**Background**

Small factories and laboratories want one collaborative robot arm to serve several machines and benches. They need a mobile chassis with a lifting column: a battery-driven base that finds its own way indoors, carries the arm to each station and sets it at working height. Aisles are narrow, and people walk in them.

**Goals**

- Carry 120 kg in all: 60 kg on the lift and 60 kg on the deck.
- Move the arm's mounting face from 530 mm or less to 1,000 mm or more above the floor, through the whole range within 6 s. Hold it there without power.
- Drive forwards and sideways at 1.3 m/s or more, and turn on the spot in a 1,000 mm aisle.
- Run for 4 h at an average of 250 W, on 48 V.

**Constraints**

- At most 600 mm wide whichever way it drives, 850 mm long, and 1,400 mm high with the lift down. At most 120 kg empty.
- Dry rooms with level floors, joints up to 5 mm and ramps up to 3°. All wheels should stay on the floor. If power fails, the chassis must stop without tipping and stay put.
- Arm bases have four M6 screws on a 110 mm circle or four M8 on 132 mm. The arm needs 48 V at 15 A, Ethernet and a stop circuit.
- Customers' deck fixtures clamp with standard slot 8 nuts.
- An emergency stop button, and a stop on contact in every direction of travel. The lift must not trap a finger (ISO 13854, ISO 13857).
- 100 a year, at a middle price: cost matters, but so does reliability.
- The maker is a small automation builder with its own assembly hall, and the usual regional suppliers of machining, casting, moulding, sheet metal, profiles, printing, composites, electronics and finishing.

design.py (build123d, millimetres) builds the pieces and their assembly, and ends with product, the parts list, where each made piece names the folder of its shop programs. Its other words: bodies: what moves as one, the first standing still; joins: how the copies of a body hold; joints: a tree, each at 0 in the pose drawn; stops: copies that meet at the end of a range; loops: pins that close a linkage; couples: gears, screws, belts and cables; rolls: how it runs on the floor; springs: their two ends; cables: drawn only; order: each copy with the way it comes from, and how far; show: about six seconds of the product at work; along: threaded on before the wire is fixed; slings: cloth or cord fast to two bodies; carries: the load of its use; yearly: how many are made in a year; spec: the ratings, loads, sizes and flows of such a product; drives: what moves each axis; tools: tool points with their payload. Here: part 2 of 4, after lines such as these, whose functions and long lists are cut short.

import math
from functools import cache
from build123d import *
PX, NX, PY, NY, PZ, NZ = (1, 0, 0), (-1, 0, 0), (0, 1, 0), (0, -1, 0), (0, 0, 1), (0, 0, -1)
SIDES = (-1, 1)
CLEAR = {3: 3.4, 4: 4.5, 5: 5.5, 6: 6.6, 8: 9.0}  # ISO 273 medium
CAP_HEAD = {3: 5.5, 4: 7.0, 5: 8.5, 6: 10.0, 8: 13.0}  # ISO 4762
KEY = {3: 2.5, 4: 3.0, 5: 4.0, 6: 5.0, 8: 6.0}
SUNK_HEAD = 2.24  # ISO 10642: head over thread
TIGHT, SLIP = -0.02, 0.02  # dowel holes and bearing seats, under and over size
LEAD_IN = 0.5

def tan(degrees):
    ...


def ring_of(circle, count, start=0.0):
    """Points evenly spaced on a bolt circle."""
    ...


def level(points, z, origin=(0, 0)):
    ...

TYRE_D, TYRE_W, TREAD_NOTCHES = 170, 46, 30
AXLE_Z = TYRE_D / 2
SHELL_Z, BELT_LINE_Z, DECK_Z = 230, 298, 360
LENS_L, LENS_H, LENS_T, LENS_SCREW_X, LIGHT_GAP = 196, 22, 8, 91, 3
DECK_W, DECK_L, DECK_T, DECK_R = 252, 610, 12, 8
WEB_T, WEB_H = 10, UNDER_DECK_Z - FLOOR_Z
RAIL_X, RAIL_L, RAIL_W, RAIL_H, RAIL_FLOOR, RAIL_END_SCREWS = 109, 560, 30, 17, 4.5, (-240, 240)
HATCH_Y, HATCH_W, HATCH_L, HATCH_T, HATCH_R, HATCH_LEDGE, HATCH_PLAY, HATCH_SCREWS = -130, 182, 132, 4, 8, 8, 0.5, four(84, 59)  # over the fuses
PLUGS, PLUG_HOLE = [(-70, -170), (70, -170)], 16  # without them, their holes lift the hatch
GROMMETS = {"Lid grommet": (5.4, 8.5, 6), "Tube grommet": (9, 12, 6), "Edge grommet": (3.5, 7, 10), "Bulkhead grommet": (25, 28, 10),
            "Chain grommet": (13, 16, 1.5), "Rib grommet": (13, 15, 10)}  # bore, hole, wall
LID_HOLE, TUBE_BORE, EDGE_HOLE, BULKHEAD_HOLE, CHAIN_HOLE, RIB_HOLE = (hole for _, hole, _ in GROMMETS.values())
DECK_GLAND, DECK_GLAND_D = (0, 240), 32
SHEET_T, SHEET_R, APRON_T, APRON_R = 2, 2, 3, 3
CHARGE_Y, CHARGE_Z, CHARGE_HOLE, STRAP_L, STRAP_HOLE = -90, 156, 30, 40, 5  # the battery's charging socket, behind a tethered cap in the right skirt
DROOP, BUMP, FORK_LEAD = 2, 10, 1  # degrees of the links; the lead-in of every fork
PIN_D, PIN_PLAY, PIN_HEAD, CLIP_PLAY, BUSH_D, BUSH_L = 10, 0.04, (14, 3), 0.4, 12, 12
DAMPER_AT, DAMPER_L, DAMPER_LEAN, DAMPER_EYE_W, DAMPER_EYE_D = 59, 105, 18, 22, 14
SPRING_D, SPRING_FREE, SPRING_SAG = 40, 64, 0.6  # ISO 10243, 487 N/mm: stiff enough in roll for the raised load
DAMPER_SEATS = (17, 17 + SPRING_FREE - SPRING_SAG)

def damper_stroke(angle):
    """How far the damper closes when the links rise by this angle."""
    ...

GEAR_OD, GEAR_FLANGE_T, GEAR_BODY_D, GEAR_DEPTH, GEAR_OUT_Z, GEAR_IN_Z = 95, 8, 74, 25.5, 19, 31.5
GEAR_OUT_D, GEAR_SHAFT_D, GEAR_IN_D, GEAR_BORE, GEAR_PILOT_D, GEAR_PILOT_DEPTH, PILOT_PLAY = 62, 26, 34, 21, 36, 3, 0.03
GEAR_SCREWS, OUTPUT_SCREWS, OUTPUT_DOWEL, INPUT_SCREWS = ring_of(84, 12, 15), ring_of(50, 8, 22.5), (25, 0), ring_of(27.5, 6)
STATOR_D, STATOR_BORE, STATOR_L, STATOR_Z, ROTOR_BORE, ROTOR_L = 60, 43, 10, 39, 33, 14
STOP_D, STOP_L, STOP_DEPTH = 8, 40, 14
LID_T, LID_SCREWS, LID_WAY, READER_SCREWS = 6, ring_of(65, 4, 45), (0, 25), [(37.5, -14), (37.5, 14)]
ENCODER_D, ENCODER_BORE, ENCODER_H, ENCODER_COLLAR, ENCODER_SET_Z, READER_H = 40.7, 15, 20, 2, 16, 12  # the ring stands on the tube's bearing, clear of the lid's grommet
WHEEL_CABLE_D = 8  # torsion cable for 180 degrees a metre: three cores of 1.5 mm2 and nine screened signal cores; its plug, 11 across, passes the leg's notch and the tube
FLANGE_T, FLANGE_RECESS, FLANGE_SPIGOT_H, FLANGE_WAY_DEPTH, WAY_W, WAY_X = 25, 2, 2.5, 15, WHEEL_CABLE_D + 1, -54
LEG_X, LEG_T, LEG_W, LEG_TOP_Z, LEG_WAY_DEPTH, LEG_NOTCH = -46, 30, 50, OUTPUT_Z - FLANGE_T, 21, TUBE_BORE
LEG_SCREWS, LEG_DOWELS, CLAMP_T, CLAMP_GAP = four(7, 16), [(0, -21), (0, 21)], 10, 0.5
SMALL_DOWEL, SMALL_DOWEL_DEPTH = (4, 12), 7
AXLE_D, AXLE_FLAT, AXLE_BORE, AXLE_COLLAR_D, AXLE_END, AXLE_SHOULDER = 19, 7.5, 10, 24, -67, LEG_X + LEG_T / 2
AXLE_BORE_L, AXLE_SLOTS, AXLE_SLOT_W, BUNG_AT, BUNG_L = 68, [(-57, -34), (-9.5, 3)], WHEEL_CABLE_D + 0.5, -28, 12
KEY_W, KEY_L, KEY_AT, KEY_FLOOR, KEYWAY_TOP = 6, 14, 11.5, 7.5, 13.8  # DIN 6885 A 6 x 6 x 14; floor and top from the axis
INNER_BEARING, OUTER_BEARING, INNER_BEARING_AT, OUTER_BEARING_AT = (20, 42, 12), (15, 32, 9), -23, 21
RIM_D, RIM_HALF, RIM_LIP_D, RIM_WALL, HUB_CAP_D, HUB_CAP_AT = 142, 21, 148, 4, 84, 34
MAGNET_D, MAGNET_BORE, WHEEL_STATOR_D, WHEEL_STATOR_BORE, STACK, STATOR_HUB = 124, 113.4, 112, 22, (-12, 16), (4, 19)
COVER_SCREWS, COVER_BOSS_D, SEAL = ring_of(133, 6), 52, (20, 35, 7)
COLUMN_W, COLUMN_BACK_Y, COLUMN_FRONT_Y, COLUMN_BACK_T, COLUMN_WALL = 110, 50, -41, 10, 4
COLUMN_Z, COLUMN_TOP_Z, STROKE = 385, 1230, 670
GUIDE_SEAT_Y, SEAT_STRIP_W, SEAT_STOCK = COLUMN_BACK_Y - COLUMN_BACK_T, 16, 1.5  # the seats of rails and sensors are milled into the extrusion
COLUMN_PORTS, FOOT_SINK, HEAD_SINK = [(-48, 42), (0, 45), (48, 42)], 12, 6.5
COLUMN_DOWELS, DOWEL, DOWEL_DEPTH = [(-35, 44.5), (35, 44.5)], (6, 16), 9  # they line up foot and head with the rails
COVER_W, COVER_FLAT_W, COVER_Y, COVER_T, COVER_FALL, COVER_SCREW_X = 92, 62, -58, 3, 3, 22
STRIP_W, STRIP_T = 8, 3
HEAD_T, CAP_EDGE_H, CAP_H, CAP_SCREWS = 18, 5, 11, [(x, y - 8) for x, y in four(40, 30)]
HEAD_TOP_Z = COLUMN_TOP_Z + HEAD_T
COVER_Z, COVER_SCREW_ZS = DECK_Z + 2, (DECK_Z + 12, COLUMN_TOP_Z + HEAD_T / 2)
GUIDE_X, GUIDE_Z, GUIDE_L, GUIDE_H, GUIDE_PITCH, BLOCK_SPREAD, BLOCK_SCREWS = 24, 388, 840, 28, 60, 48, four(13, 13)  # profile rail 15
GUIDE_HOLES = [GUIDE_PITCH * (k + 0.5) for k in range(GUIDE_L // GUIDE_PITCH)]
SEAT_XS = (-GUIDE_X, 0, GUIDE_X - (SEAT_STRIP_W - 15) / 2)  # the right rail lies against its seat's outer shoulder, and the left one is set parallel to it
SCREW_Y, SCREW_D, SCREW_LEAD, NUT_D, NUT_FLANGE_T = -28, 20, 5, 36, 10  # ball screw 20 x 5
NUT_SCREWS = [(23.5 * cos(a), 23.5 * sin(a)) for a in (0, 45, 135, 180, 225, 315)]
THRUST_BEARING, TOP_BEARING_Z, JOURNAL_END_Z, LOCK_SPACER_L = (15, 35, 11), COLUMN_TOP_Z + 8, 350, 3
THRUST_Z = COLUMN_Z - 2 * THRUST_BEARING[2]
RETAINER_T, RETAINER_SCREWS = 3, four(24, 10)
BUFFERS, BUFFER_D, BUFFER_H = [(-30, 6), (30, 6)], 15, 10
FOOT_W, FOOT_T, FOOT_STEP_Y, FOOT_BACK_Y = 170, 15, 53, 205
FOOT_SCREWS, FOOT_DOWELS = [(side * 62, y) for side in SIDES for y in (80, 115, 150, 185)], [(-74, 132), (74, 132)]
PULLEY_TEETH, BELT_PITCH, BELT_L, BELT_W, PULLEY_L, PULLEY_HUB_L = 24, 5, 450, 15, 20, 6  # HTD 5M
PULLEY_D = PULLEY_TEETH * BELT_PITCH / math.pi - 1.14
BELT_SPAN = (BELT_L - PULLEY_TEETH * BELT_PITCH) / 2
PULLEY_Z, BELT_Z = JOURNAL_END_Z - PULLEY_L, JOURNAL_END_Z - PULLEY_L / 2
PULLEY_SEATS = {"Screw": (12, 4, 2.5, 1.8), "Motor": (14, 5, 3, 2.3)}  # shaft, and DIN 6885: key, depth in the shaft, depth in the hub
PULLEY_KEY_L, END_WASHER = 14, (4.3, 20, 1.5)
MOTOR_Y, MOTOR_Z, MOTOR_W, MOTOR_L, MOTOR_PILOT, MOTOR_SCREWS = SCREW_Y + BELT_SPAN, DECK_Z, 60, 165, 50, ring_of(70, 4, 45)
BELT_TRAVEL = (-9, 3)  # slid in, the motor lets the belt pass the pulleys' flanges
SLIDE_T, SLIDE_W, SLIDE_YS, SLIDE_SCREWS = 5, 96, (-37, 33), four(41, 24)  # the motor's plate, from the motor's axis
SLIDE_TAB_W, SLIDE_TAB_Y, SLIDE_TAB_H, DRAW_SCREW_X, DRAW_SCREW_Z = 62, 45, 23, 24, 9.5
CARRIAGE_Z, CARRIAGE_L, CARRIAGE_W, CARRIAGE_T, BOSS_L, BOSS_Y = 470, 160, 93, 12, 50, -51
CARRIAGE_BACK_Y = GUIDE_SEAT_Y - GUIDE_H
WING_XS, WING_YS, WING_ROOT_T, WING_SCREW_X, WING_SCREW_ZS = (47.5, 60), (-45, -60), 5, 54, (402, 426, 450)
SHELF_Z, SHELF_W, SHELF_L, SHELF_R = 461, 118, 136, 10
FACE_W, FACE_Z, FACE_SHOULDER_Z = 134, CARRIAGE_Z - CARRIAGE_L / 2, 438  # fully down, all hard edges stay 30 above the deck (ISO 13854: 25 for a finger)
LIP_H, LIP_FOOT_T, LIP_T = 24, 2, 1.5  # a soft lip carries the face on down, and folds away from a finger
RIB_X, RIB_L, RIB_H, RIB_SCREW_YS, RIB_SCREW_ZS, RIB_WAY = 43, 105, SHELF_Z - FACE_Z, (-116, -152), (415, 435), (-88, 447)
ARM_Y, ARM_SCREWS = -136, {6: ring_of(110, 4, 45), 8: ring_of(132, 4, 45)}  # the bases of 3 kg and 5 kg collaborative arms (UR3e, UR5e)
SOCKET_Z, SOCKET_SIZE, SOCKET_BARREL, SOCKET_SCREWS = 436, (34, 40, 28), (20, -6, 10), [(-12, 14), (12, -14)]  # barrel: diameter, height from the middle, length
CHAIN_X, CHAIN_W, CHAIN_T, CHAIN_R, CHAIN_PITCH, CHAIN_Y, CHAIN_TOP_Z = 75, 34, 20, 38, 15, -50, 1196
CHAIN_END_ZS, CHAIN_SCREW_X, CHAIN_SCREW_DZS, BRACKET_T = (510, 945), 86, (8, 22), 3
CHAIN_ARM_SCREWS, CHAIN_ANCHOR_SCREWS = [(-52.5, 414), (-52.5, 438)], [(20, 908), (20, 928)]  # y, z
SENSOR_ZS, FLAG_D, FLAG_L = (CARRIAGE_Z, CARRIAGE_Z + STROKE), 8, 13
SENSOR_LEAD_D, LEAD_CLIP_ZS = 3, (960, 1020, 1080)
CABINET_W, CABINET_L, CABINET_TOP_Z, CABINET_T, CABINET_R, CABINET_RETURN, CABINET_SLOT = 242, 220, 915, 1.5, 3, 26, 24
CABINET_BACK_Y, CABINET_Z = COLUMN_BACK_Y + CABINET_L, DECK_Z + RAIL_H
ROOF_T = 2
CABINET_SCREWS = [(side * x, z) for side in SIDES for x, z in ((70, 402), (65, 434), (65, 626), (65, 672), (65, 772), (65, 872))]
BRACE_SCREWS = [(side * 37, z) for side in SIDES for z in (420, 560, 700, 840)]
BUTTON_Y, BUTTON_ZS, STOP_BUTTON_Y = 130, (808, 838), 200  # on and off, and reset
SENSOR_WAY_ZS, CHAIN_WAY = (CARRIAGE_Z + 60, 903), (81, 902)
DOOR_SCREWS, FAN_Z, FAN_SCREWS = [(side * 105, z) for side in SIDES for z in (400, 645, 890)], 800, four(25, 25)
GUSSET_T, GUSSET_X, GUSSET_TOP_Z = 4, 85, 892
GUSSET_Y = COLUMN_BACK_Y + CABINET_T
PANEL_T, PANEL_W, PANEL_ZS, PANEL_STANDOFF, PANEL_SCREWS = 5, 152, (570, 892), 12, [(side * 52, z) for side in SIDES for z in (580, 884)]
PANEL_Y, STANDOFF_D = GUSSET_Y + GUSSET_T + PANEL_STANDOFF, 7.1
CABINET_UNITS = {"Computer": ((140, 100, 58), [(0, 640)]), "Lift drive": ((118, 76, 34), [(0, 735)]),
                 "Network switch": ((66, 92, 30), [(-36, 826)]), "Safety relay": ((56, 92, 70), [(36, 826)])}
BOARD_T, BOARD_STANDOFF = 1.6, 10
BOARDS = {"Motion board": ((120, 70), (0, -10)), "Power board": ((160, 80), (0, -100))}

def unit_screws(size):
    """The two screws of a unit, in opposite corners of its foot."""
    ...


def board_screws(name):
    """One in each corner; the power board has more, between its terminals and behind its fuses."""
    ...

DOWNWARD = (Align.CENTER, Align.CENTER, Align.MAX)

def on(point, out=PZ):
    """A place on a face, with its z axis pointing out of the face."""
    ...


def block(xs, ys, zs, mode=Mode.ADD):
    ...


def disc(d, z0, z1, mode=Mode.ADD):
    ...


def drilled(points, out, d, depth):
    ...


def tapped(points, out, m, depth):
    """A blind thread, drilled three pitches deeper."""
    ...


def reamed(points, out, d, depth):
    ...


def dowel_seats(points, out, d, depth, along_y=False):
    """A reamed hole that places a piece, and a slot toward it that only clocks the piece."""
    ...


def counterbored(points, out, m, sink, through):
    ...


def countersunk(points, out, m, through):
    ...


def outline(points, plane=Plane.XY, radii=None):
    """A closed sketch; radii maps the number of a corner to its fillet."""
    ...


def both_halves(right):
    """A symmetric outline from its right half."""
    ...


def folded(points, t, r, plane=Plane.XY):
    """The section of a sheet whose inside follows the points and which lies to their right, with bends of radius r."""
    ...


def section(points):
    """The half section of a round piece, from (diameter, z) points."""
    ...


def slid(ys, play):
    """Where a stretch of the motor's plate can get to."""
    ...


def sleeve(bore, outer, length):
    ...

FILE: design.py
@cache
def make_wheel_leg():
    low, top = CLAMP_GAP - AXLE_FLAT, LEG_TOP_Z - AXLE_Z
    with BuildPart() as leg:
        block((-LEG_T / 2, LEG_T / 2), (-LEG_W / 2, LEG_W / 2), (low, top))
        with BuildSketch(Plane.YZ):  # the axle's seat, and the notch that lets the cable and its plug through under the flange
            with Locations((0, -10)):
                SlotCenterToCenter(20, AXLE_D + SLIP, rotation=90)
            with Locations((0, top)):
                SlotOverall(2 * LEG_NOTCH, LEG_NOTCH, rotation=90)
        extrude(amount=LEG_T, both=True, mode=Mode.SUBTRACT)
        block((-LEG_T / 2, LEG_WAY_DEPTH - LEG_T / 2), (-WAY_W / 2, WAY_W / 2), (0, top), Mode.SUBTRACT)  # the cable climbs the side away from the tyre
        tapped(level(LEG_SCREWS, top), PZ, 6, 12)
        tapped(level(LEG_SCREWS, low), NZ, 6, 12)
        reamed(level(LEG_DOWELS, top), PZ, SMALL_DOWEL[0] + TIGHT, SMALL_DOWEL_DEPTH)
    return leg.part


@cache
def make_axle_clamp():
    with BuildPart() as clamp:
        with BuildSketch():
            RectangleRounded(LEG_T, LEG_W, 3)
        extrude(amount=-CLAMP_T)
        countersunk(level(LEG_SCREWS, -CLAMP_T), NZ, 6, CLAMP_T)
    return clamp.part


# ================================================================ hub wheel: z runs outboard along the axle, y is up

@cache
def make_axle():
    inner, outer, seat = INNER_BEARING[0], OUTER_BEARING[0], WHEEL_STATOR_BORE + 0.04
    collar, end, floor = INNER_BEARING_AT + INNER_BEARING[2], OUTER_BEARING_AT + OUTER_BEARING[2], AXLE_END + AXLE_BORE_L
    with BuildPart() as axle:
        revolve(section([(AXLE_BORE, AXLE_END), (AXLE_D - 2, AXLE_END), (AXLE_D, AXLE_END + 1), (AXLE_D, AXLE_SHOULDER), (inner, AXLE_SHOULDER + 1),
                         (inner, collar), (AXLE_COLLAR_D, collar), (AXLE_COLLAR_D, STATOR_HUB[0]), (seat, STATOR_HUB[0]),
                         (seat, STATOR_HUB[1]), (seat - 2, OUTER_BEARING_AT), (outer, OUTER_BEARING_AT), (outer, end - 0.5), (outer - 1, end),
                         (0, end), (0, floor + AXLE_BORE / 2 * tan(20)), (AXLE_BORE, floor)]), Axis.Z)
        block((-AXLE_D, AXLE_D), (-AXLE_D, -AXLE_FLAT), (AXLE_END, AXLE_SHOULDER), Mode.SUBTRACT)
        with BuildSketch(Plane.XZ):  # the cable enters and leaves the bore here
            for start, stop in AXLE_SLOTS:
                with Locations((0, (start + stop) / 2)):
                    SlotOverall(stop - start, AXLE_SLOT_W, rotation=90)
        extrude(amount=-seat, mode=Mode.SUBTRACT)
        with BuildSketch(Plane.XZ.offset(KEY_FLOOR)):
            with Locations((0, KEY_AT)):
                SlotOverall(KEY_L + 0.2, KEY_W, rotation=90)
        extrude(amount=KEY_W, mode=Mode.SUBTRACT)
    return axle.part


@cache
def make_wheel_rim():
    h, face, seat, floor = RIM_HALF, RIM_HALF + RIM_WALL, OUTER_BEARING[1] + TIGHT, OUTER_BEARING_AT + OUTER_BEARING[2] + 0.3
    with BuildPart() as rim:
        revolve(section([(MAGNET_D + 1, -h), (RIM_D - 2, -h), (RIM_D, 1 - h), (RIM_D, h), (RIM_LIP_D, h), (RIM_LIP_D, face - 1), (RIM_LIP_D - 2, face), (HUB_CAP_D, face),
                         (HUB_CAP_D, HUB_CAP_AT - 2), (HUB_CAP_D - 4, HUB_CAP_AT), (0, HUB_CAP_AT), (0, floor + 1), (25, floor + 1), (25, floor), (seat, floor), (seat, h + 0.5), (seat + 1, h),
                         (MAGNET_D - 6, h), (MAGNET_D - 6, STACK[1]), (MAGNET_D, STACK[1]), (MAGNET_D, 0.5 - h)]), Axis.Z)
        tapped(level(COVER_SCREWS, -h), NZ, 4, 10)
    return rim.part


@cache
def make_wheel_cover():
    h, face, spigot, seat = -RIM_HALF, -RIM_HALF - RIM_WALL, MAGNET_D - 0.04, INNER_BEARING[1] + TIGHT
    low, high, boss = INNER_BEARING_AT - SEAL[2], INNER_BEARING_AT + INNER_BEARING[2], COVER_BOSS_D
    with BuildPart() as cover:
        revolve(section([(SEAL[1] + 1, low), (boss - 2, low), (boss, low + 1), (boss, face), (RIM_LIP_D - 2, face), (RIM_LIP_D, face + 1), (RIM_LIP_D, h), (spigot, h), (spigot, h + 1.5), (spigot - 1, h + 2),
                         (boss, h + 2), (boss, high - 1), (boss - 2, high), (seat + 1, high), (seat, high - 0.5), (seat, INNER_BEARING_AT), (SEAL[1], INNER_BEARING_AT), (SEAL[1], low + 0.5)]), Axis.Z)
        countersunk(level(COVER_SCREWS, face), NZ, 4, RIM_WALL)
    return cover.part


# ================================================================ column

HALF, INSIDE = COLUMN_W / 2, COLUMN_W / 2 - COLUMN_WALL
COLUMN_SECTION = both_halves([(HALF - 2, COLUMN_BACK_Y), (HALF, COLUMN_BACK_Y - 2), (HALF, COLUMN_FRONT_Y), (INSIDE, COLUMN_FRONT_Y), (INSIDE, 30), (INSIDE - 3, 33), (43, 35), (42, GUIDE_SEAT_Y - SEAT_STOCK)])
COVER_SECTION = both_halves([(COVER_FLAT_W / 2, COVER_Y), (COVER_W / 2, COVER_Y + COVER_FALL), (COVER_W / 2, COVER_Y + COVER_FALL + COVER_T), (COVER_FLAT_W / 2, COVER_Y + COVER_T)])
END_FRONT = [(COVER_FLAT_W / 2 - 3, COVER_Y + COVER_T), (HALF, COVER_Y + COVER_T + 6)]  # foot and head lie behind the cover


@cache
def make_column_body():
    with BuildPart() as column:
        extrude(outline(COLUMN_SECTION), amount=COLUMN_TOP_Z - COLUMN_Z, dir=PZ)
        for x in SEAT_XS:
            block((x - SEAT_STRIP_W / 2, x + SEAT_STRIP_W / 2), (0, GUIDE_SEAT_Y), (0, COLUMN_TOP_Z - COLUMN_Z), Mode.SUBTRACT)
        drilled([(s * GUIDE_X, GUIDE_SEAT_Y, GUIDE_Z + z - COLUMN_Z) for s in SIDES for z in GUIDE_HOLES], NY, 4, COLUMN_BACK_T)
        drilled([(x, COLUMN_BACK_Y, z - COLUMN_Z) for x, z in BRACE_SCREWS], PY, 6, COLUMN_BACK_T + SEAT_STOCK)
        drilled([(0, GUIDE_SEAT_Y, z + dz - COLUMN_Z) for z in SENSOR_ZS for dz in (-11, 11)], NY, 3, COLUMN_BACK_T)
        drilled([(0, GUIDE_SEAT_Y, z - COLUMN_Z) for z in SENSOR_WAY_ZS], NY, EDGE_HOLE, COLUMN_BACK_T)
        drilled([(HALF, y, z - COLUMN_Z) for y, z in CHAIN_ANCHOR_SCREWS], PX, 4, COLUMN_WALL)
        tapped(level(COLUMN_PORTS, 0), NZ, 6, 14)
        tapped(level(COLUMN_PORTS[::2], COLUMN_TOP_Z - COLUMN_Z), PZ, 6, 15)
        for z, out in ((0, NZ), (COLUMN_TOP_Z - COLUMN_Z, PZ)):
            reamed(level(COLUMN_DOWELS, z), out, DOWEL[0] + TIGHT, DOWEL_DEPTH)
    return column.part


@cache
def make_front_cover():
    with BuildPart() as cover:
        extrude(outline(COVER_SECTION), amount=HEAD_TOP_Z - COVER_Z, dir=PZ)
        countersunk([(s * COVER_SCREW_X, COVER_Y, z - COVER_Z) for s in SIDES for z in COVER_SCREW_ZS], NY, 3, COVER_T)
    return cover.part


@cache
def make_slot_strip():
    with BuildPart() as strip:
        block((-STRIP_W / 2, STRIP_W / 2), (-STRIP_T, 0), (0, COLUMN_TOP_Z - COLUMN_Z))
    return strip.part


@cache
def make_column_foot():
    top, (front, back) = COLUMN_Z - DECK_Z, slid((-MOTOR_W / 2, SLIDE_TAB_Y + SLIDE_T), 2)
    with BuildPart() as foot:  # its front corners are cut back, so that the carriage's wings come down on nothing
        plan = both_halves([END_FRONT[0], (HALF, COLUMN_FRONT_Y), (HALF, FOOT_STEP_Y + 7), (HALF + 12, FOOT_STEP_Y + 12), (FOOT_W / 2, FOOT_STEP_Y + 12), (FOOT_W / 2, FOOT_BACK_Y)])
        extrude(outline(plan, radii={k: r for i, r in ((2, 9), (3, 9), (4, 4), (5, 4)) for k in (i, len(plan) - 1 - i)}), amount=top, dir=PZ)
        block((-FOOT_W, FOOT_W), (FOOT_STEP_Y, FOOT_BACK_Y), (FOOT_T, top), Mode.SUBTRACT)
        reamed([(0, SCREW_Y, top)], PZ, THRUST_BEARING[1], COLUMN_Z - THRUST_Z)
        drilled([(0, SCREW_Y, top)], PZ, 30, top)
        tapped(level(RETAINER_SCREWS, top, (0, SCREW_Y)), PZ, 4, 11)
        sunk = CARRIAGE_Z - CARRIAGE_L / 2 - BUFFER_H - DECK_Z
        drilled(level(BUFFERS, top), PZ, BUFFER_D + 3, top - sunk)
        tapped(level(BUFFERS, sunk), PZ, 4, 10)
        counterbored(level(COLUMN_PORTS, 0), NZ, 6, FOOT_SINK, top)
        tapped([(s * COVER_SCREW_X, COVER_Y + COVER_T, COVER_SCREW_ZS[0] - DECK_Z) for s in SIDES], NY, 3, 8)
        dowel_seats(level(COLUMN_DOWELS, top), PZ, DOWEL[0], DOWEL_DEPTH)
        with BuildSketch():  # the motor stands in this window, and its plate slides under the foot to tighten the belt
            with Locations((0, (front + back) / 2)):
                RectangleRounded(SLIDE_TAB_W + 6, back - front, 4)
            with Locations(*[(x, MOTOR_Y + y + sum(BELT_TRAVEL) / 2) for x, y in SLIDE_SCREWS]):
                SlotCenterToCenter(BELT_TRAVEL[1] - BELT_TRAVEL[0], CLEAR[6], rotation=90)
        extrude(amount=FOOT_T, mode=Mode.SUBTRACT)
        drilled([(s * DRAW_SCREW_X, FOOT_BACK_Y, DRAW_SCREW_Z) for s in SIDES], PY, CLEAR[5] + 0.3, FOOT_BACK_Y - back)
        drilled(level(FOOT_SCREWS, 0), NZ, CLEAR[8], FOOT_T)
        dowel_seats(level(FOOT_DOWELS, 0), NZ, 8, FOOT_T)
    return foot.part


@cache
def make_motor_plate():
    with BuildPart() as plate:
        with BuildSketch():
            with Locations((0, sum(SLIDE_YS) / 2)):
                RectangleRounded(SLIDE_W, SLIDE_YS[1] - SLIDE_YS[0], 5)
        extrude(amount=-SLIDE_T)
        extrude(folded([(0, 0), (SLIDE_TAB_Y, 0), (SLIDE_TAB_Y, SLIDE_TAB_H)], SLIDE_T, SLIDE_T, Plane.YZ), amount=SLIDE_TAB_W / 2, both=True)
        drilled([(0, 0, 0)], PZ, MOTOR_PILOT + 0.3, SLIDE_T)
        countersunk(level(MOTOR_SCREWS, -SLIDE_T), NZ, 5, SLIDE_T)
        drilled(level(SLIDE_SCREWS, 0), PZ, 6, SLIDE_T)
        drilled([(s * DRAW_SCREW_X, SLIDE_TAB_Y, DRAW_SCREW_Z) for s in SIDES], NY, 5, SLIDE_T)
    return plate.part


@cache
def make_bearing_retainer():
    with BuildPart() as retainer:
        with BuildSketch():
            RectangleRounded(64, 46, 8)
        extrude(amount=RETAINER_T)
        drilled([(0, 0, 0)], NZ, 30, RETAINER_T)
        drilled(level(RETAINER_SCREWS, 0), NZ, CLEAR[4], RETAINER_T)
    return retainer.part


@cache
def make_column_head():
    with BuildPart() as head:
        extrude(outline(both_halves([*END_FRONT, (HALF, COLUMN_BACK_Y - 2), (HALF - 2, COLUMN_BACK_Y)])), amount=HEAD_T, dir=PZ)
        reamed([(0, SCREW_Y, HEAD_T)], PZ, OUTER_BEARING[1] + SLIP, HEAD_TOP_Z - TOP_BEARING_Z + 1)
        drilled([(0, SCREW_Y, HEAD_T)], PZ, 28, HEAD_T)
        counterbored(level(COLUMN_PORTS[::2], HEAD_T), PZ, 6, HEAD_SINK, HEAD_T)
        dowel_seats(level(COLUMN_DOWELS, HEAD_T), PZ, DOWEL[0], HEAD_T)
        drilled(level(BUFFERS + CAP_SCREWS, 0), NZ, 4, HEAD_T)
        tapped([(s * COVER_SCREW_X, COVER_Y + COVER_T, HEAD_T / 2) for s in SIDES], NY, 3, 8)
    return head.part


@cache
def make_top_cap():
    with BuildPart() as cap:
        with BuildSketch(Plane.XZ):
            with BuildLine():
                Polyline((-HALF, CAP_EDGE_H), (-HALF, 0), (HALF, 0), (HALF, CAP_EDGE_H))
                ThreePointArc((HALF, CAP_EDGE_H), (0, CAP_H), (-HALF, CAP_EDGE_H))
            make_face()
        extrude(amount=COLUMN_W, both=True)
        plan = both_halves([(COVER_FLAT_W / 2, COVER_Y), (HALF, COVER_Y + 5), (HALF, COLUMN_BACK_Y)])
        extrude(outline(plan, radii={k: 3 for k in range(1, 5)}), amount=CAP_H + 1, dir=PZ, mode=Mode.INTERSECT)
        with BuildSketch():
            with Locations((0, -4)):
                RectangleRounded(60, 96, 8)
        extrude(amount=CAP_H - 4.5, mode=Mode.SUBTRACT)
        counterbored(level(CAP_SCREWS, CAP_H), PZ, 4, CAP_H - 3, CAP_H)
    return cap.part


@cache
def make_carriage():
    front, half, end = CARRIAGE_BACK_Y - CARRIAGE_T, CARRIAGE_W / 2, CARRIAGE_L / 2
    with BuildPart() as carriage:
        block((-half, half), (CARRIAGE_BACK_Y, front), (-end, end))
        root, top = half - WING_ROOT_T, SHELF_Z - CARRIAGE_Z
        arch = both_halves([(half, BOSS_L / 2), (half, -end), (root, -end), (root, -BOSS_L / 2)])
        extrude(outline(arch, Plane.XZ.offset(-front), {3: 8.5, 4: 8.5}), amount=front - BOSS_Y, dir=NY)
        for side in SIDES:
            block([side * x for x in WING_XS], WING_YS, (-end, top))
            neck = [(root, -end), (WING_XS[1], -end), (WING_XS[1], top), (half, top), (half, top + 15), (root, top + 15)]
            extrude(outline([(side * x, z) for x, z in neck], Plane.XZ.offset(-WING_YS[0]), {3: 8.5}), amount=WING_YS[0] - BOSS_Y, dir=NY)
        reamed([(0, SCREW_Y, -BOSS_L / 2)], NZ, NUT_D + SLIP, BOSS_L)
        tapped(level(NUT_SCREWS, -BOSS_L / 2, (0, SCREW_Y)), NZ, 6, 12)
        drilled([(i * GUIDE_X + x, CARRIAGE_BACK_Y, j * BLOCK_SPREAD + z) for i in SIDES for j in SIDES for x, z in BLOCK_SCREWS], PY, CLEAR[4], CARRIAGE_T)
        drilled([(s * WING_SCREW_X, WING_YS[1], z - CARRIAGE_Z) for s in SIDES for z in WING_SCREW_ZS], NY, 6, WING_YS[0] - WING_YS[1])
        tapped([(WING_XS[1], y, z - CARRIAGE_Z) for y, z in CHAIN_ARM_SCREWS], PX, 4, 8)
        tapped([(0, CARRIAGE_BACK_Y, 0)], PY, 4, 10)
    return carriage.part


@cache
def make_face_plate():
    back = WING_YS[1]
    with BuildPart() as plate:
        plan = both_halves([(FACE_W / 2, FACE_Z), (FACE_W / 2, FACE_SHOULDER_Z), (WING_XS[1] + 1, SHELF_Z)])
        extrude(outline(plan, Plane.XZ.offset(-back), {0: 1, 5: 1}), amount=WEB_T, dir=NY)
        drilled([(s * WING_SCREW_X, back, z) for s in SIDES for z in WING_SCREW_ZS], PY, CLEAR[6], WEB_T)
        countersunk([(s * RIB_X, back, z) for s in SIDES for z in RIB_SCREW_ZS], PY, 6, WEB_T)
        drilled([(x, back, SOCKET_Z + z) for x, z in SOCKET_SCREWS], PY, 3, WEB_T)
    return plate.part


LIP_SECTION = [(0, 0), (0, -LIP_H), (LIP_T, -LIP_H), (LIP_T, -LIP_FOOT_T), (WEB_T, -LIP_FOOT_T), (WEB_T, 0)]


@cache
def make_face_lip():
    with BuildPart() as lip:
        extrude(outline(LIP_SECTION, Plane.YZ), amount=FACE_W / 2, both=True)
    return lip.part


@cache
def make_shelf_rib():
    back = WING_YS[1] - WEB_T
    with BuildPart() as rib:
        plan = [(back, SHELF_Z), (back - RIB_L, SHELF_Z), (back - RIB_L, SHELF_Z - 8), (back - 14, SHELF_Z - RIB_H), (back, SHELF_Z - RIB_H)]
        extrude(outline(plan, Plane.YZ, {2: 4, 3: 4}), amount=WEB_T / 2, both=True)
        drilled([(WEB_T / 2, *RIB_WAY)], PX, RIB_HOLE, WEB_T)
        tapped([(0, y, SHELF_Z) for y in RIB_SCREW_YS], PZ, 6, 12)
        tapped([(0, back, z) for z in RIB_SCREW_ZS], PY, 6, 12)
    return rib.part


SHELF_SCREWS = [(s * RIB_X, y) for s in SIDES for y in RIB_SCREW_YS]


@cache
def make_arm_shelf():
    back = WING_YS[1] + 1
    with BuildPart() as shelf:
        extrude(outline(both_halves([(SHELF_W / 2, back), (SHELF_W / 2, back - SHELF_L)]), radii={0: 2, 1: SHELF_R, 2: SHELF_R, 3: 2}), amount=WEB_T, dir=PZ)
        countersunk(level(SHELF_SCREWS, WEB_T), PZ, 6, WEB_T)
        for m, points in ARM_SCREWS.items():
            drilled(level(points, 0, (0, ARM_Y)), NZ, m, WEB_T)
        reamed([(0, ARM_Y + s * 40, WEB_T) for s in SIDES], PZ, 6 + SLIP, WEB_T)
    return shelf.part


CHAIN_BACK_YS = (CHAIN_Y + CHAIN_T / 2, CHAIN_Y + 2 * CHAIN_R + CHAIN_T / 2)  # the faces that the chain's ends are screwed to
CHAIN_EDGE_X = CHAIN_X + CHAIN_W / 2


@cache
def make_chain_arm():
    x, y, end = WING_XS[1], CHAIN_BACK_YS[0], CHAIN_END_ZS[0]
    with BuildPart() as arm:
        extrude(folded([(CHAIN_EDGE_X, y), (x + BRACKET_T, y), (x + BRACKET_T, WING_YS[1] + 2)], BRACKET_T, BRACKET_T, Plane.XY.offset(404)), amount=end + 32 - 404, dir=PZ)
        block((x - 1, x + 10), (WING_YS[1], y + 5), (end - 4, end + 40), Mode.SUBTRACT)
        block((x + 20, CHAIN_EDGE_X), (y - 1, y + 5), (404, SHELF_Z), Mode.SUBTRACT)
        drilled([(x, v, z) for v, z in CHAIN_ARM_SCREWS], NX, CLEAR[4], BRACKET_T)
        drilled([(CHAIN_SCREW_X, y, end + z) for z in CHAIN_SCREW_DZS], NY, 3, BRACKET_T)
    return arm.part


@cache
def make_chain_anchor():
    y, end = CHAIN_BACK_YS[1], CHAIN_END_ZS[1]
    with BuildPart() as anchor:
        extrude(folded([(CHAIN_EDGE_X, y), (HALF + BRACKET_T, y), (HALF + BRACKET_T, 12)], BRACKET_T, BRACKET_T, Plane.XY.offset(end - 45)), amount=77, dir=PZ)
        block((HALF - 1, HALF + 10), (0, y + 5), (end - 4, end + 40), Mode.SUBTRACT)
        block((HALF + 18, CHAIN_EDGE_X), (y - 1, y + 5), (end - 45, end - 4), Mode.SUBTRACT)
        drilled([(HALF, v, z) for v, z in CHAIN_ANCHOR_SCREWS], NX, CLEAR[4], BRACKET_T)
        drilled([(CHAIN_SCREW_X, y, end + z) for z in CHAIN_SCREW_DZS], NY, 3, BRACKET_T)
    return anchor.part


# ================================================================ cabinet

@cache
def cabinet_wall():
    """The right half of the cabinet; the column covers the slot between the halves."""
    x, front, back = CABINET_W / 2 - CABINET_T, COLUMN_BACK_Y + CABINET_T, CABINET_BACK_Y - CABINET_T
    with BuildPart() as wall:
        path = [(CABINET_SLOT / 2, front), (x, front), (x, back), (CABINET_W / 2 - CABINET_RETURN, back)]
        extrude(folded(path, CABINET_T, CABINET_R, Plane.XY.offset(DECK_Z)), amount=CABINET_TOP_Z - ROOF_T - DECK_Z, dir=PZ)
        block((RAIL_X - RAIL_W / 2 - 10, CABINET_W), (0, CABINET_BACK_Y), (DECK_Z, CABINET_Z), Mode.SUBTRACT)
        block((0, HALF + 1), (0, front), (DECK_Z, COLUMN_Z + 1), Mode.SUBTRACT)
        drilled([(u, front, z) for u, z in CABINET_SCREWS if u > 0], PY, CLEAR[4], CABINET_T)
        drilled([(u, front, z) for u, z in BRACE_SCREWS if u > 0], PY, CLEAR[6] + 0.4, CABINET_T)
        drilled([(u, back, z) for u, z in DOOR_SCREWS if u > 0], NY, 5.4, CABINET_T)  # self-clinching nuts M4
    return wall.part


@cache
def make_right_cabinet_wall():
    with BuildPart() as wall:
        add(cabinet_wall())
        drilled([(CABINET_W / 2, BUTTON_Y, z) for z in BUTTON_ZS], PX, 16.2, CABINET_T)
        drilled([(CHAIN_WAY[0], COLUMN_BACK_Y, CHAIN_WAY[1])], NY, CHAIN_HOLE, CABINET_T)
    return wall.part


@cache
def make_left_cabinet_wall():
    with BuildPart() as wall:
        add(mirror(cabinet_wall(), Plane.YZ, mode=Mode.PRIVATE))
    return wall.part


@cache
def make_cabinet_roof():
    with BuildPart() as roof:
        with BuildSketch():
            with Locations((0, COLUMN_BACK_Y + CABINET_L / 2)):
                RectangleRounded(CABINET_W, CABINET_L, CABINET_R + CABINET_T)
        extrude(amount=-ROOF_T)
        drilled([(0, STOP_BUTTON_Y, 0)], PZ, 22.3, ROOF_T)  # IEC 60947-5-1, 22 mm
    return roof.part


@cache
def make_cabinet_door():
    low, high, edge, between_rails = CABINET_Z + 1, CABINET_TOP_Z - 1, CABINET_W / 2 - 4, RAIL_X - RAIL_W / 2 - 2
    with BuildPart() as door:
        with BuildSketch(Plane.XZ):
            add(outline(both_halves([(between_rails, DECK_Z + 2), (between_rails, low), (edge, low), (edge, high)]), radii={k: 4 for k in (0, 2, 3, 4, 5, 7)}))
            with Locations((0, FAN_Z)):
                with GridLocations(1, 7, 1, 6):
                    SlotOverall(44, 4, mode=Mode.SUBTRACT)
            with Locations((0, low + 70)):
                with GridLocations(70, 9, 2, 6):
                    SlotOverall(56, 4, mode=Mode.SUBTRACT)
        extrude(amount=-CABINET_T)
        drilled([(x, 0, z) for x, z in DOOR_SCREWS], NY, CLEAR[4] + 1, CABINET_T)
        drilled([(x, 0, FAN_Z + z) for x, z in FAN_SCREWS], NY, CLEAR[4], CABINET_T)
    return door.part


@cache
def make_right_gusset():
    t, r, x, base = GUSSET_T, GUSSET_T, GUSSET_X - GUSSET_T, DECK_Z + FOOT_T
    front, start = GUSSET_Y + t, GUSSET_Y + 18
    with BuildPart() as gusset:
        web = [(start, base + t + r), (FOOT_BACK_Y - 4, base + t + r), (FOOT_BACK_Y - 4, base + 40), (front + 28, GUSSET_TOP_Z), (front + r, GUSSET_TOP_Z), (front + r, base + 18), (start, base + 18)]
        extrude(outline(web, Plane.YZ.offset(x), {2: 10, 3: 4, 6: 3}), amount=t, dir=PX)
        extrude(folded([(26, front), (x, front), (x, front + r + 1)], t, r, Plane.XY.offset(base + 18)), amount=GUSSET_TOP_Z - base - 18, dir=PZ)
        extrude(folded([(50, base + t), (x, base + t), (x, base + t + r + 1)], t, r, Plane.XZ.offset(-start)), amount=FOOT_BACK_Y - 4 - start, dir=PY)
        drilled([(u, front, z) for u, z in BRACE_SCREWS if u > 0], PY, CLEAR[6] + 0.4, t)
        drilled([(u, front, z) for u, z in CABINET_SCREWS if u > 0], PY, 4, t)
        drilled([(u, GUSSET_Y, z) for u, z in PANEL_SCREWS if u > 0], NY, STANDOFF_D, t)  # self-clinching standoffs M4
        drilled([(u, y, base + t) for u, y in FOOT_SCREWS if u > 0], PZ, CLEAR[8] + 1, t)
    return gusset.part


@cache
def make_left_gusset():
    with BuildPart() as gusset:
        add(mirror(make_right_gusset(), Plane.YZ, mode=Mode.PRIVATE))
    return gusset.part


@cache
def make_equipment_panel():
    with BuildPart() as panel:
        with BuildSketch(Plane.XZ):
            with Locations((0, sum(PANEL_ZS) / 2)):
                RectangleRounded(PANEL_W, PANEL_ZS[1] - PANEL_ZS[0], 4)
        extrude(amount=-PANEL_T)
        drilled([(x, 0, z) for x, z in PANEL_SCREWS], NY, CLEAR[4] + 1, PANEL_T)
        drilled([(-u - x, 0, v + z) for size, spots in CABINET_UNITS.values() for u, v in spots for x, z in unit_screws(size)], NY, 4, PANEL_T)
    return panel.part


# ================================================================ circuit boards

def bare_board(size, holes):
    with BuildPart() as board:
        with BuildSketch():
            Rectangle(*size)
        extrude(amount=BOARD_T)
        drilled(level(holes, 0), NZ, 3.2, BOARD_T)
    return board.part


@cache
def make_motion_board():
    return bare_board(BOARDS["Motion board"][0], board_screws("Motion board"))


@cache
def make_power_board():
    return bare_board(BOARDS["Power board"][0], board_screws("Power board"))


@cache
def make_light_board():
    return bare_board((LENS_L, LENS_H), [(side * LENS_SCREW_X, 0) for side in SIDES])


# ================================================================ standard parts and bought units

def hexagon(across, z0, z1, mode=Mode.ADD):
    with BuildSketch(Plane.XY.offset(z0)) as sketch:
        RegularPolygon(across / 2, 6, major_radius=False)
    extrude(sketch.sketch, amount=z1 - z0, mode=mode)


def turned(points):
    with BuildPart() as part:
        revolve(section(points), Axis.Z)
    return part.part


def screw(m, length, head, top, key):
    with BuildPart() as part:
        revolve(section([(0, -length), (0.78 * m, -length), (m, 0.11 * m - length), *head, (0, top)]), Axis.Z)
        hexagon(key, top - 0.45 * m, top, Mode.SUBTRACT)
    return part.part


@cache
def make_cap_screw(m, length):
    return screw(m, length, [(m, 0), (CAP_HEAD[m], 0), (CAP_HEAD[m], 0.9 * m), (0.9 * CAP_HEAD[m], m)], m, KEY[m])


@cache
def make_button_screw(m, length):
    return screw(m, length, [(m, 0), (1.9 * m, 0), (1.9 * m, 0.08 * m), (1.6 * m, 0.32 * m), (0.9 * m, 0.55 * m)], 0.55 * m, 0.62 * m)


@cache
def make_sunk_screw(m, length):
    return screw(m, length, [(m, (1 - SUNK_HEAD) * m / 2), (SUNK_HEAD * m, 0)], 0, 0.65 * m)


@cache
def make_set_screw(m, length):
    return screw(m, length, [(m, 0)], 0, m / 2)


@cache
def make_dowel(d, length):
    return turned([(0, 0), (d - 1, 0), (d, 0.8), (d, length - 0.8), (d - 1, length), (0, length)])

@cache
def make_stop_dowel():
    return turned([(0, STOP_L), (STOP_D - 0.86, STOP_L), (STOP_D, STOP_L - 1.6), (STOP_D, 0.6), (STOP_D - 1.2, 0), (0, 0)])


@cache
def make_key(width, length):
    with BuildPart() as key:
        with BuildSketch():
            SlotOverall(length, width)
        extrude(amount=width)
        chamfer(key.faces().sort_by(Axis.Z)[0].edges() + key.faces().sort_by(Axis.Z)[-1].edges(), 0.3)
    return key.part


@cache
def make_cable_bung():
    return turned([(WHEEL_CABLE_D, 0), (AXLE_BORE + 0.4, 0), (AXLE_BORE + 0.4, BUNG_L - 1), (AXLE_BORE - 0.6, BUNG_L), (WHEEL_CABLE_D, BUNG_L)])


@cache
def make_skirt_cap():
    d, deep, stud = CHARGE_HOLE + 0.3, -SHEET_T - 2, STRAP_HOLE + 0.5
    with BuildPart() as cap:
        revolve(section([(0, 4.5), (d + 2, 4.5), (d + 4, 3.5), (d + 4, 0), (d, 0), (d, deep), (d - 4, deep), (d - 4, 2), (0, 2)]), Axis.Z)
        with BuildSketch(Plane.XY.offset(3)):  # the pull tab stands off the skirt
            with Locations((-d / 2, 0)):
                SlotOverall(36, 16)
        extrude(amount=1.5)
        block((d / 2, STRAP_L), (-3, 3), (0, 1.2))
        with Locations((STRAP_L, 0)):  # the strap's stud
            disc(stud + 4, 0, 2)
            disc(stud, deep, 0)
    return cap.part


@cache
def make_grommet(bore, hole, wall):
    return turned([(bore, 1.2), (hole + 1, 1.2), (hole + 1, 0), (hole + 0.3, 0), (hole + 0.3, -wall), (bore, -wall)])


@cache
def make_sleeve(bore, outer, length):
    return sleeve(bore, outer, length)


@cache
def make_clip(groove, outer, t=1):
    with BuildPart() as clip:
        disc(outer, 0, t)
        disc(groove, 0, t, Mode.SUBTRACT)
        block((0, outer), (-0.42 * groove, 0.42 * groove), (0, t), Mode.SUBTRACT)
    return clip.part


@cache
def make_bush():
    """As it sits in its H7 bore; it is sold about 0.05 larger"""
    return turned([(PIN_D, 1), (18, 1), (18, 0), (BUSH_D, 0), (BUSH_D, 1.6 - BUSH_L), (BUSH_D - 0.5, 1 - BUSH_L), (PIN_D, 1 - BUSH_L)])


@cache
def make_insert():
    return turned([(5, 0), (6, 0), (6, -8), (5, -8)])


@cache
def make_clinch_nut():
    return turned([(4, 2), (7.9, 2), (7.9, 0), (5.4, 0), (5.4, -0.9), (4, -0.9)])


@cache
def make_standoff(m, length):
    with BuildPart() as standoff:
        hexagon(CAP_HEAD[m], 0, length)
        disc(m, -2 * m, 0)
        disc(m, length - 2 * m - 1, length, Mode.SUBTRACT)
    return standoff.part


@cache
def make_inner_ring(d, outer, width):
    return sleeve(d, d + 0.32 * (outer - d), width)


@cache
def make_outer_ring(d, outer, width):
    inside, lip = d + 0.35 * (outer - d), outer - 0.26 * (outer - d)
    return turned([(inside, 0.4), (lip, 0.4), (lip, 0), (outer - 0.6, 0), (outer, 0.3), (outer, width - 0.3), (outer - 0.6, width), (lip, width), (lip, width - 0.4), (inside, width - 0.4)])


@cache
def make_shaft_seal():
    """As fitted; it is sold 0.2 larger outside, and with its lip 1 smaller than the axle"""
    d, outer, width = SEAL
    return turned([(d, 3), (d + 3, 0), (outer, 0), (outer, width - 0.5), (outer - 3, width - 0.5), (outer - 3, 2), (d + 4, 2), (d + 3, 5), (d, 4)])


@cache
def make_buffer():
    return turned([(0, -10), (4, -10), (4, 0), (BUFFER_D, 0), (BUFFER_D, BUFFER_H - 1), (BUFFER_D - 2, BUFFER_H), (0, BUFFER_H)])


@cache
def make_deck_plug():
    return turned([(0, 1.2), (18, 1.2), (20, 0.4), (20, 0), (PLUG_HOLE, 0), (PLUG_HOLE, -HATCH_T - 0.1), (PLUG_HOLE + 1, -HATCH_T - 0.1), (PLUG_HOLE - 1, -HATCH_T - 3),
                   (13.6, -HATCH_T - 3), (13.6, -1), (0, -1)])


@cache
def make_deck_gland():
    with BuildPart() as gland:
        hexagon(36, 0, 5)
        revolve(section([(0, -DECK_T), (DECK_GLAND_D + 0.8, -DECK_T), (DECK_GLAND_D + 0.8, 0), (34, 5), (34, 18), (28, 24), (0, 24)]), Axis.Z)
        disc(24, -DECK_T, 24, Mode.SUBTRACT)
    return gland.part


@cache
def make_reducer_housing():
    with BuildPart() as case:
        revolve(section([(GEAR_SHAFT_D + 1, GEAR_DEPTH), (GEAR_BODY_D - 1.6, GEAR_DEPTH), (GEAR_BODY_D, GEAR_DEPTH - 0.8), (GEAR_BODY_D, 0), (GEAR_OD, 0), (GEAR_OD, -GEAR_FLANGE_T),
                         (GEAR_BODY_D, -GEAR_FLANGE_T), (GEAR_BODY_D, 1 - GEAR_OUT_Z), (GEAR_OUT_D + 1, 1 - GEAR_OUT_Z), (GEAR_OUT_D + 1, -2), (GEAR_SHAFT_D + 1, -2)]), Axis.Z)
        drilled(level(GEAR_SCREWS, 0), PZ, 3.5, GEAR_FLANGE_T)
    return case.part


@cache
def make_reducer_output():
    with BuildPart() as output:
        disc(GEAR_OUT_D, -GEAR_OUT_Z, -2.3)
        disc(GEAR_SHAFT_D + 1, -GEAR_OUT_Z, 0, Mode.SUBTRACT)
        reamed([(0, 0, -GEAR_OUT_Z)], NZ, GEAR_PILOT_D, GEAR_PILOT_DEPTH)
        reamed(level([OUTPUT_DOWEL], -GEAR_OUT_Z), NZ, SMALL_DOWEL[0] + 0.1, 6)
        drilled(level(OUTPUT_SCREWS, -GEAR_OUT_Z), NZ, 4, 6)
    return output.part


@cache
def make_reducer_input():
    with BuildPart() as shaft:
        disc(GEAR_SHAFT_D, -GEAR_OUT_Z - 1, GEAR_IN_Z)
        disc(GEAR_IN_D, GEAR_DEPTH + 0.4, GEAR_IN_Z)
        disc(GEAR_BORE, -GEAR_OUT_Z - 1, GEAR_IN_Z, Mode.SUBTRACT)
        drilled(level(INPUT_SCREWS, GEAR_IN_Z), PZ, 3, 4.5)
    return shaft.part


def slotted_ring(bore, outer, zs, count, slot, radii):
    """A ring with radial slots: a stator's teeth, its coils, or a rotor's magnets."""
    with BuildPart() as ring:
        with BuildSketch(Plane.XY.offset(zs[0])):
            Circle(outer / 2)
            Circle(bore / 2, mode=Mode.SUBTRACT)
            with PolarLocations(sum(radii) / 2, count):
                Rectangle(radii[1] - radii[0], slot, mode=Mode.SUBTRACT)
        extrude(amount=zs[1] - zs[0])
    return ring.part


@cache
def make_steering_stator():
    return slotted_ring(STATOR_BORE, STATOR_D, (0, STATOR_L), 18, 1.2, (20, 22.7))


@cache
def make_steering_windings():
    with BuildPart() as coils:
        for zs in ((-4.5, 0), (STATOR_L, STATOR_L + 4.5)):
            add(slotted_ring(45.6, 56.4, zs, 18, 0.9, (24, 29)))
    return coils.part


@cache
def make_steering_rotor():
    return slotted_ring(ROTOR_BORE, STATOR_BORE - 1.2, (0, ROTOR_L), 20, 0.5, (18.5, 22))


@cache
def make_encoder_ring():
    with BuildPart() as ring:
        disc(ENCODER_BORE + 2.6, 0, ENCODER_COLLAR)
        disc(ENCODER_D, ENCODER_COLLAR, READER_H)
        disc(27, ENCODER_COLLAR, ENCODER_H)
        disc(ENCODER_BORE, 0, ENCODER_H, Mode.SUBTRACT)
        drilled([(0, 13.5, ENCODER_SET_Z)], PY, 4, 7)
        drilled([(13.5, 0, ENCODER_SET_Z)], PX, 4, 7)
    return ring.part


@cache
def make_encoder_reader():
    with BuildPart() as reader:
        block((ENCODER_D / 2 + 0.2, ENCODER_D / 2 + 25.2), (-17.5, 17.5), (0, READER_H))
        fillet(reader.edges().filter_by(Axis.Z), 1.5)
        for wide, deep in ((CLEAR[3], READER_H), (5.8, READER_H - 6.8)):  # slots that set the air gap
            with BuildSketch(Plane.XY.offset(READER_H)):
                with Locations(*READER_SCREWS):
                    SlotCenterToCenter(2, wide)
            extrude(amount=-deep, mode=Mode.SUBTRACT)
    return reader.part


WHEEL_SLOTS, TOOTH_W, YOKE_D = 27, 5, 76


@cache
def make_wheel_stator():
    with BuildPart() as stator:
        with BuildSketch(Plane.XY.offset(STACK[0])):
            Circle(WHEEL_STATOR_D / 2)
            Circle(WHEEL_STATOR_D / 2 - 2, mode=Mode.SUBTRACT)
            with PolarLocations(WHEEL_STATOR_D / 2, WHEEL_SLOTS, 180 / WHEEL_SLOTS):
                Rectangle(8, 2, mode=Mode.SUBTRACT)
            with PolarLocations(46, WHEEL_SLOTS):
                Rectangle(18, TOOTH_W)
            Circle(YOKE_D / 2)
            Circle(YOKE_D / 2 - 6, mode=Mode.SUBTRACT)
        extrude(amount=STACK[1] - STACK[0])
        disc(YOKE_D - 10, 5, 10)
        disc(34, *STATOR_HUB)
        drilled(level(ring_of(49, 6), 10), PZ, 12, 5)
        disc(WHEEL_STATOR_BORE, *STATOR_HUB, Mode.SUBTRACT)
        block((-KEY_W / 2 - 0.01, KEY_W / 2 + 0.01), (-KEYWAY_TOP, 0), STATOR_HUB, Mode.SUBTRACT)
    return stator.part


@cache
def make_wheel_windings():
    length = STACK[1] - STACK[0]
    with BuildPart() as coil:
        with BuildSketch(Plane.YZ.offset(YOKE_D / 2 + 1)):
            with Locations((0, sum(STACK) / 2)):
                RectangleRounded(8.8, length + 8, 3)
                Rectangle(TOOTH_W, length, mode=Mode.SUBTRACT)
        extrude(amount=14)
    with BuildPart() as windings:
        with PolarLocations(0, WHEEL_SLOTS):
            add(coil.part)
    return windings.part


@cache
def make_hall_board():
    with BuildPart() as board:
        with BuildSketch(Plane.XY.offset(STACK[0] - 4)):
            with BuildLine() as middle:
                CenterArc((0, 0), 47, 50, 80)
            SlotArc(middle.edge(), 14)
        extrude(amount=-BOARD_T)
    return board.part


@cache
def make_magnet_ring():
    return slotted_ring(MAGNET_BORE, MAGNET_D - 0.06, STACK, 30, 0.8, (55, 59.2))


@cache
def make_tyre():
    r, w, lip = TYRE_D / 2, TYRE_W / 2, RIM_LIP_D / 2 + 0.2
    with BuildPart() as tyre:
        with BuildSketch(Plane.XZ):
            with BuildLine():
                Polyline((r - 8.5, -w), (lip, -w), (lip, -RIM_HALF), (RIM_D / 2, -RIM_HALF), (RIM_D / 2, RIM_HALF), (lip, RIM_HALF), (lip, w), (r - 8.5, w))
                Spline((r - 8.5, w), (r - 2.5, w - 8), (r, 0), (r - 2.5, 8 - w), (r - 8.5, -w))
            make_face()
        revolve(axis=Axis.Z)
        for side in SIDES:
            with Locations((0, 0, side * w)):
                with PolarLocations(r, TREAD_NOTCHES):
                    Box(15, 4, 9, mode=Mode.SUBTRACT)
    return tyre.part


PISTON_ZS = (58, 62)


def damper_eye(z):
    with Locations(on((0, 0, z), PY)):
        Cylinder(10.5, DAMPER_EYE_W)
        Cylinder(DAMPER_EYE_D / 2, DAMPER_EYE_W, mode=Mode.SUBTRACT)


@cache
def make_damper_body():
    low, high, seat = PISTON_ZS[0] + damper_stroke(-DROOP), PISTON_ZS[1] + damper_stroke(BUMP), DAMPER_SEATS[1]
    with BuildPart() as body:
        revolve(section([(8.2, 42), (20, 42), (20, seat), (SPRING_D, seat), (SPRING_D, seat + 5), (20, seat + 5), (14, DAMPER_L - 7.5), (0, DAMPER_L - 7.5), (0, high), (15.2, high), (15.2, low), (8.2, low)]), Axis.Z)
        damper_eye(DAMPER_L)
    return body.part


@cache
def make_damper_rod():
    seat = DAMPER_SEATS[0]
    with BuildPart() as rod:
        revolve(section([(0, 7.5), (14, 7.5), (18, seat - 4), (SPRING_D, seat - 4), (SPRING_D, seat), (8, seat), (8, PISTON_ZS[0]), (15, PISTON_ZS[0]), (15, PISTON_ZS[1]), (0, PISTON_ZS[1])]), Axis.Z)
        damper_eye(0)
    return rod.part


@cache
def make_suspension_spring():
    return sleeve(SPRING_D / 2 + 0.6, SPRING_D - 1, DAMPER_SEATS[1] - DAMPER_SEATS[0])


def guide_section(play):
    return outline(both_halves([(7.5 + play, play), (7.5 + play, -6.8), (5.5 + play, -8.7), (5.5 + play, -10.2), (7.5 + play, -12), (7.5 + play, -15 - play)]))


@cache
def make_guide_rail():
    with BuildPart() as rail:
        extrude(guide_section(0), amount=GUIDE_L, dir=PZ)
        drilled([(0, -15, z) for z in GUIDE_HOLES], NY, 4.5, 15)
        drilled([(0, -15, z) for z in GUIDE_HOLES], NY, 7.5, 5.3)
    return rail.part


@cache
def make_guide_block():
    with BuildPart() as runner:
        block((-17, 17), (-4.3, -GUIDE_H), (-19.7, 19.7))
        block((-16.5, 16.5), (-4.3, 1.2 - GUIDE_H), (-30.7, 30.7))
        extrude(guide_section(0.05), amount=31, both=True, mode=Mode.SUBTRACT)
        drilled([(x, -GUIDE_H, z) for x, z in BLOCK_SCREWS], NY, 4, 5)
    return runner.part


JOURNAL_LOW_Z = PULLEY_Z + 0.5  # short of the pulley's face, so that the end screw clamps it on the shoulder


def key_plane(seat, z):
    """The floor of a pulley's keyway in its shaft."""
    d, _, deep, _ = PULLEY_SEATS[seat]
    return Plane(origin=(d / 2 - deep, 0, z), x_dir=PZ, z_dir=PX)


def keyed_end(seat, end, middle):
    width = PULLEY_SEATS[seat][1]
    with BuildSketch(key_plane(seat, middle)) as keyway:
        SlotOverall(PULLEY_KEY_L + 0.2, width)
    extrude(keyway.sketch, amount=width, mode=Mode.SUBTRACT)
    drilled([(0, 0, end)], NZ, 4, 10)


@cache
def make_ball_screw():
    top = TOP_BEARING_Z + OUTER_BEARING[2]
    with BuildPart() as shaft:
        revolve(section([(0, JOURNAL_LOW_Z), (11, JOURNAL_LOW_Z), (12, JOURNAL_LOW_Z + LEAD_IN), (12, JOURNAL_END_Z), (15, JOURNAL_END_Z), (15, COLUMN_Z), (18, COLUMN_Z), (SCREW_D, COLUMN_Z + 1), (SCREW_D, TOP_BEARING_Z - 1),
                         (18, TOP_BEARING_Z), (15, TOP_BEARING_Z), (15, top), (14.3, top), (14.3, top + 1.1), (15, top + 1.1), (15, top + 4), (0, top + 4)]), Axis.Z)
        keyed_end("Screw", JOURNAL_LOW_Z, BELT_Z)
    return shaft.part


@cache
def make_ball_nut():
    with BuildPart() as nut:
        disc(58, -NUT_FLANGE_T, 0)
        block((-29, 29), (-22, 22), (-NUT_FLANGE_T, 0), Mode.INTERSECT)
        revolve(section([(0, 0), (NUT_D, 0), (NUT_D, 40), (NUT_D - 2, 41), (0, 41)]), Axis.Z)
        disc(SCREW_D + 0.4, -NUT_FLANGE_T, 41, Mode.SUBTRACT)
        drilled(level(NUT_SCREWS, 0), PZ, CLEAR[6], NUT_FLANGE_T)
    return nut.part


@cache
def make_lock_nut():
    with BuildPart() as nut:
        revolve(section([(15, 0), (21, 0), (25, -1.2), (25, -5), (15, -5)]), Axis.Z)
        with PolarLocations(12.5, 4):
            Box(4, 4, 12, mode=Mode.SUBTRACT)
    return nut.part


@cache
def make_pulley(seat, hub=0):
    bore, key, _, deep = PULLEY_SEATS[seat]
    with BuildPart() as pulley:
        with BuildSketch():
            Circle(PULLEY_D / 2)
            with PolarLocations(PULLEY_D / 2, PULLEY_TEETH):
                SlotOverall(4.3, 3.1, mode=Mode.SUBTRACT)
        extrude(amount=PULLEY_L)
        for z in (0, PULLEY_L - 1.5):
            disc(42, z, z + 1.5)
        if hub:
            disc(27, PULLEY_L, PULLEY_L + hub)
            drilled([(0, 13.5, PULLEY_L + hub / 2)], PY, 4, 9)
        disc(bore, 0, PULLEY_L + hub, Mode.SUBTRACT)
        block((0, bore / 2 + deep), (-key / 2 - 0.01, key / 2 + 0.01), (0, PULLEY_L + hub), Mode.SUBTRACT)
    return pulley.part


@cache
def make_belt():
    with BuildPart() as belt:
        with BuildSketch():
            SlotCenterToCenter(BELT_SPAN, PULLEY_D + 3.5, rotation=90)
            SlotCenterToCenter(BELT_SPAN, PULLEY_D, rotation=90, mode=Mode.SUBTRACT)
            with GridLocations(PULLEY_D - 1.2, BELT_PITCH, 2, round(BELT_SPAN / BELT_PITCH) - 4):
                Circle(1.45)
        extrude(amount=BELT_W / 2, both=True)
    return belt.part


@cache
def make_lift_motor():
    with BuildPart() as motor:
        with BuildSketch():
            RectangleRounded(MOTOR_W, MOTOR_W, 5)
        extrude(amount=MOTOR_L - 25)
        disc(MOTOR_W - 2, 0, MOTOR_L)
        disc(MOTOR_PILOT, -3, 0)
        block((-11, 11), (MOTOR_W / 2, MOTOR_W / 2 + 14), (95, 125))
        disc(14.1, -3, 30, Mode.SUBTRACT)
        drilled(level(MOTOR_SCREWS, 0), NZ, 5, 10)
    return motor.part


@cache
def make_lift_motor_shaft():
    with BuildPart() as shaft:
        disc(14, PULLEY_Z - MOTOR_Z, 29.8)
        chamfer(shaft.edges().sort_by(Axis.Z)[0], LEAD_IN)
        keyed_end("Motor", PULLEY_Z - MOTOR_Z, BELT_Z - MOTOR_Z)
    return shaft.part


@cache
def make_limit_sensor():
    with BuildPart() as sensor:
        block((-6, 6), (0, -4), (-15, 15))
        block((-6, 6), (0, -10), (-7, 7))
        drilled([(0, -4, z) for z in (-11, 11)], NY, CLEAR[3], 4)
    return sensor.part


@cache
def make_limit_flag():
    return turned([(0, -8), (4, -8), (4, 0), (FLAG_D, 0), (FLAG_D, FLAG_L), (0, FLAG_L)])


@cache
def make_lead_clip():
    with BuildPart() as clip:
        block((-5, 5), (0, -SENSOR_LEAD_D - 1.4), (-5, 5))
        block([s * (SENSOR_LEAD_D / 2 + 0.1) for s in SIDES], (0, -SENSOR_LEAD_D - 0.2), (-5, 5), Mode.SUBTRACT)
    return clip.part


@cache
def make_arm_socket():
    (w, h, deep), (barrel, low, long), (y, z) = SOCKET_SIZE, SOCKET_BARREL, RIB_WAY
    with BuildPart() as socket:
        with BuildSketch():
            RectangleRounded(w, h, 3)
        extrude(amount=deep)
        with Locations((0, low)):
            disc(barrel, deep, deep + long)
        drilled([(0, low, deep + long)], PZ, barrel - 5, long - 2)
        entry = (w / 2 + 6, z - SOCKET_Z, WING_YS[1] - WEB_T - y)  # the cables come in through a gland in its side
        with Locations(on(entry, PX)):
            Cylinder(RIB_HOLE / 2 + 0.5, 7, align=DOWNWARD)
        drilled([entry], PX, GROMMETS["Rib grommet"][0], 16)
        counterbored(level(SOCKET_SCREWS, deep), PZ, 3, deep - 4, deep)
    return socket.part


def chain_band(thickness):
    y, bend = CHAIN_Y + CHAIN_R, CHAIN_TOP_Z - CHAIN_T / 2 - CHAIN_R
    with BuildSketch(Plane.YZ) as band:
        with Locations((y, bend)):
            Circle(CHAIN_R + thickness / 2)
            Circle(CHAIN_R - thickness / 2, mode=Mode.SUBTRACT)
            Rectangle(4 * CHAIN_R, 2 * CHAIN_R, align=(Align.CENTER, Align.MAX), mode=Mode.SUBTRACT)
        for side, end in zip(SIDES, CHAIN_END_ZS):
            with Locations((y + side * CHAIN_R, bend)):
                Rectangle(thickness, bend - end, align=(Align.CENTER, Align.MAX))
    return band.sketch
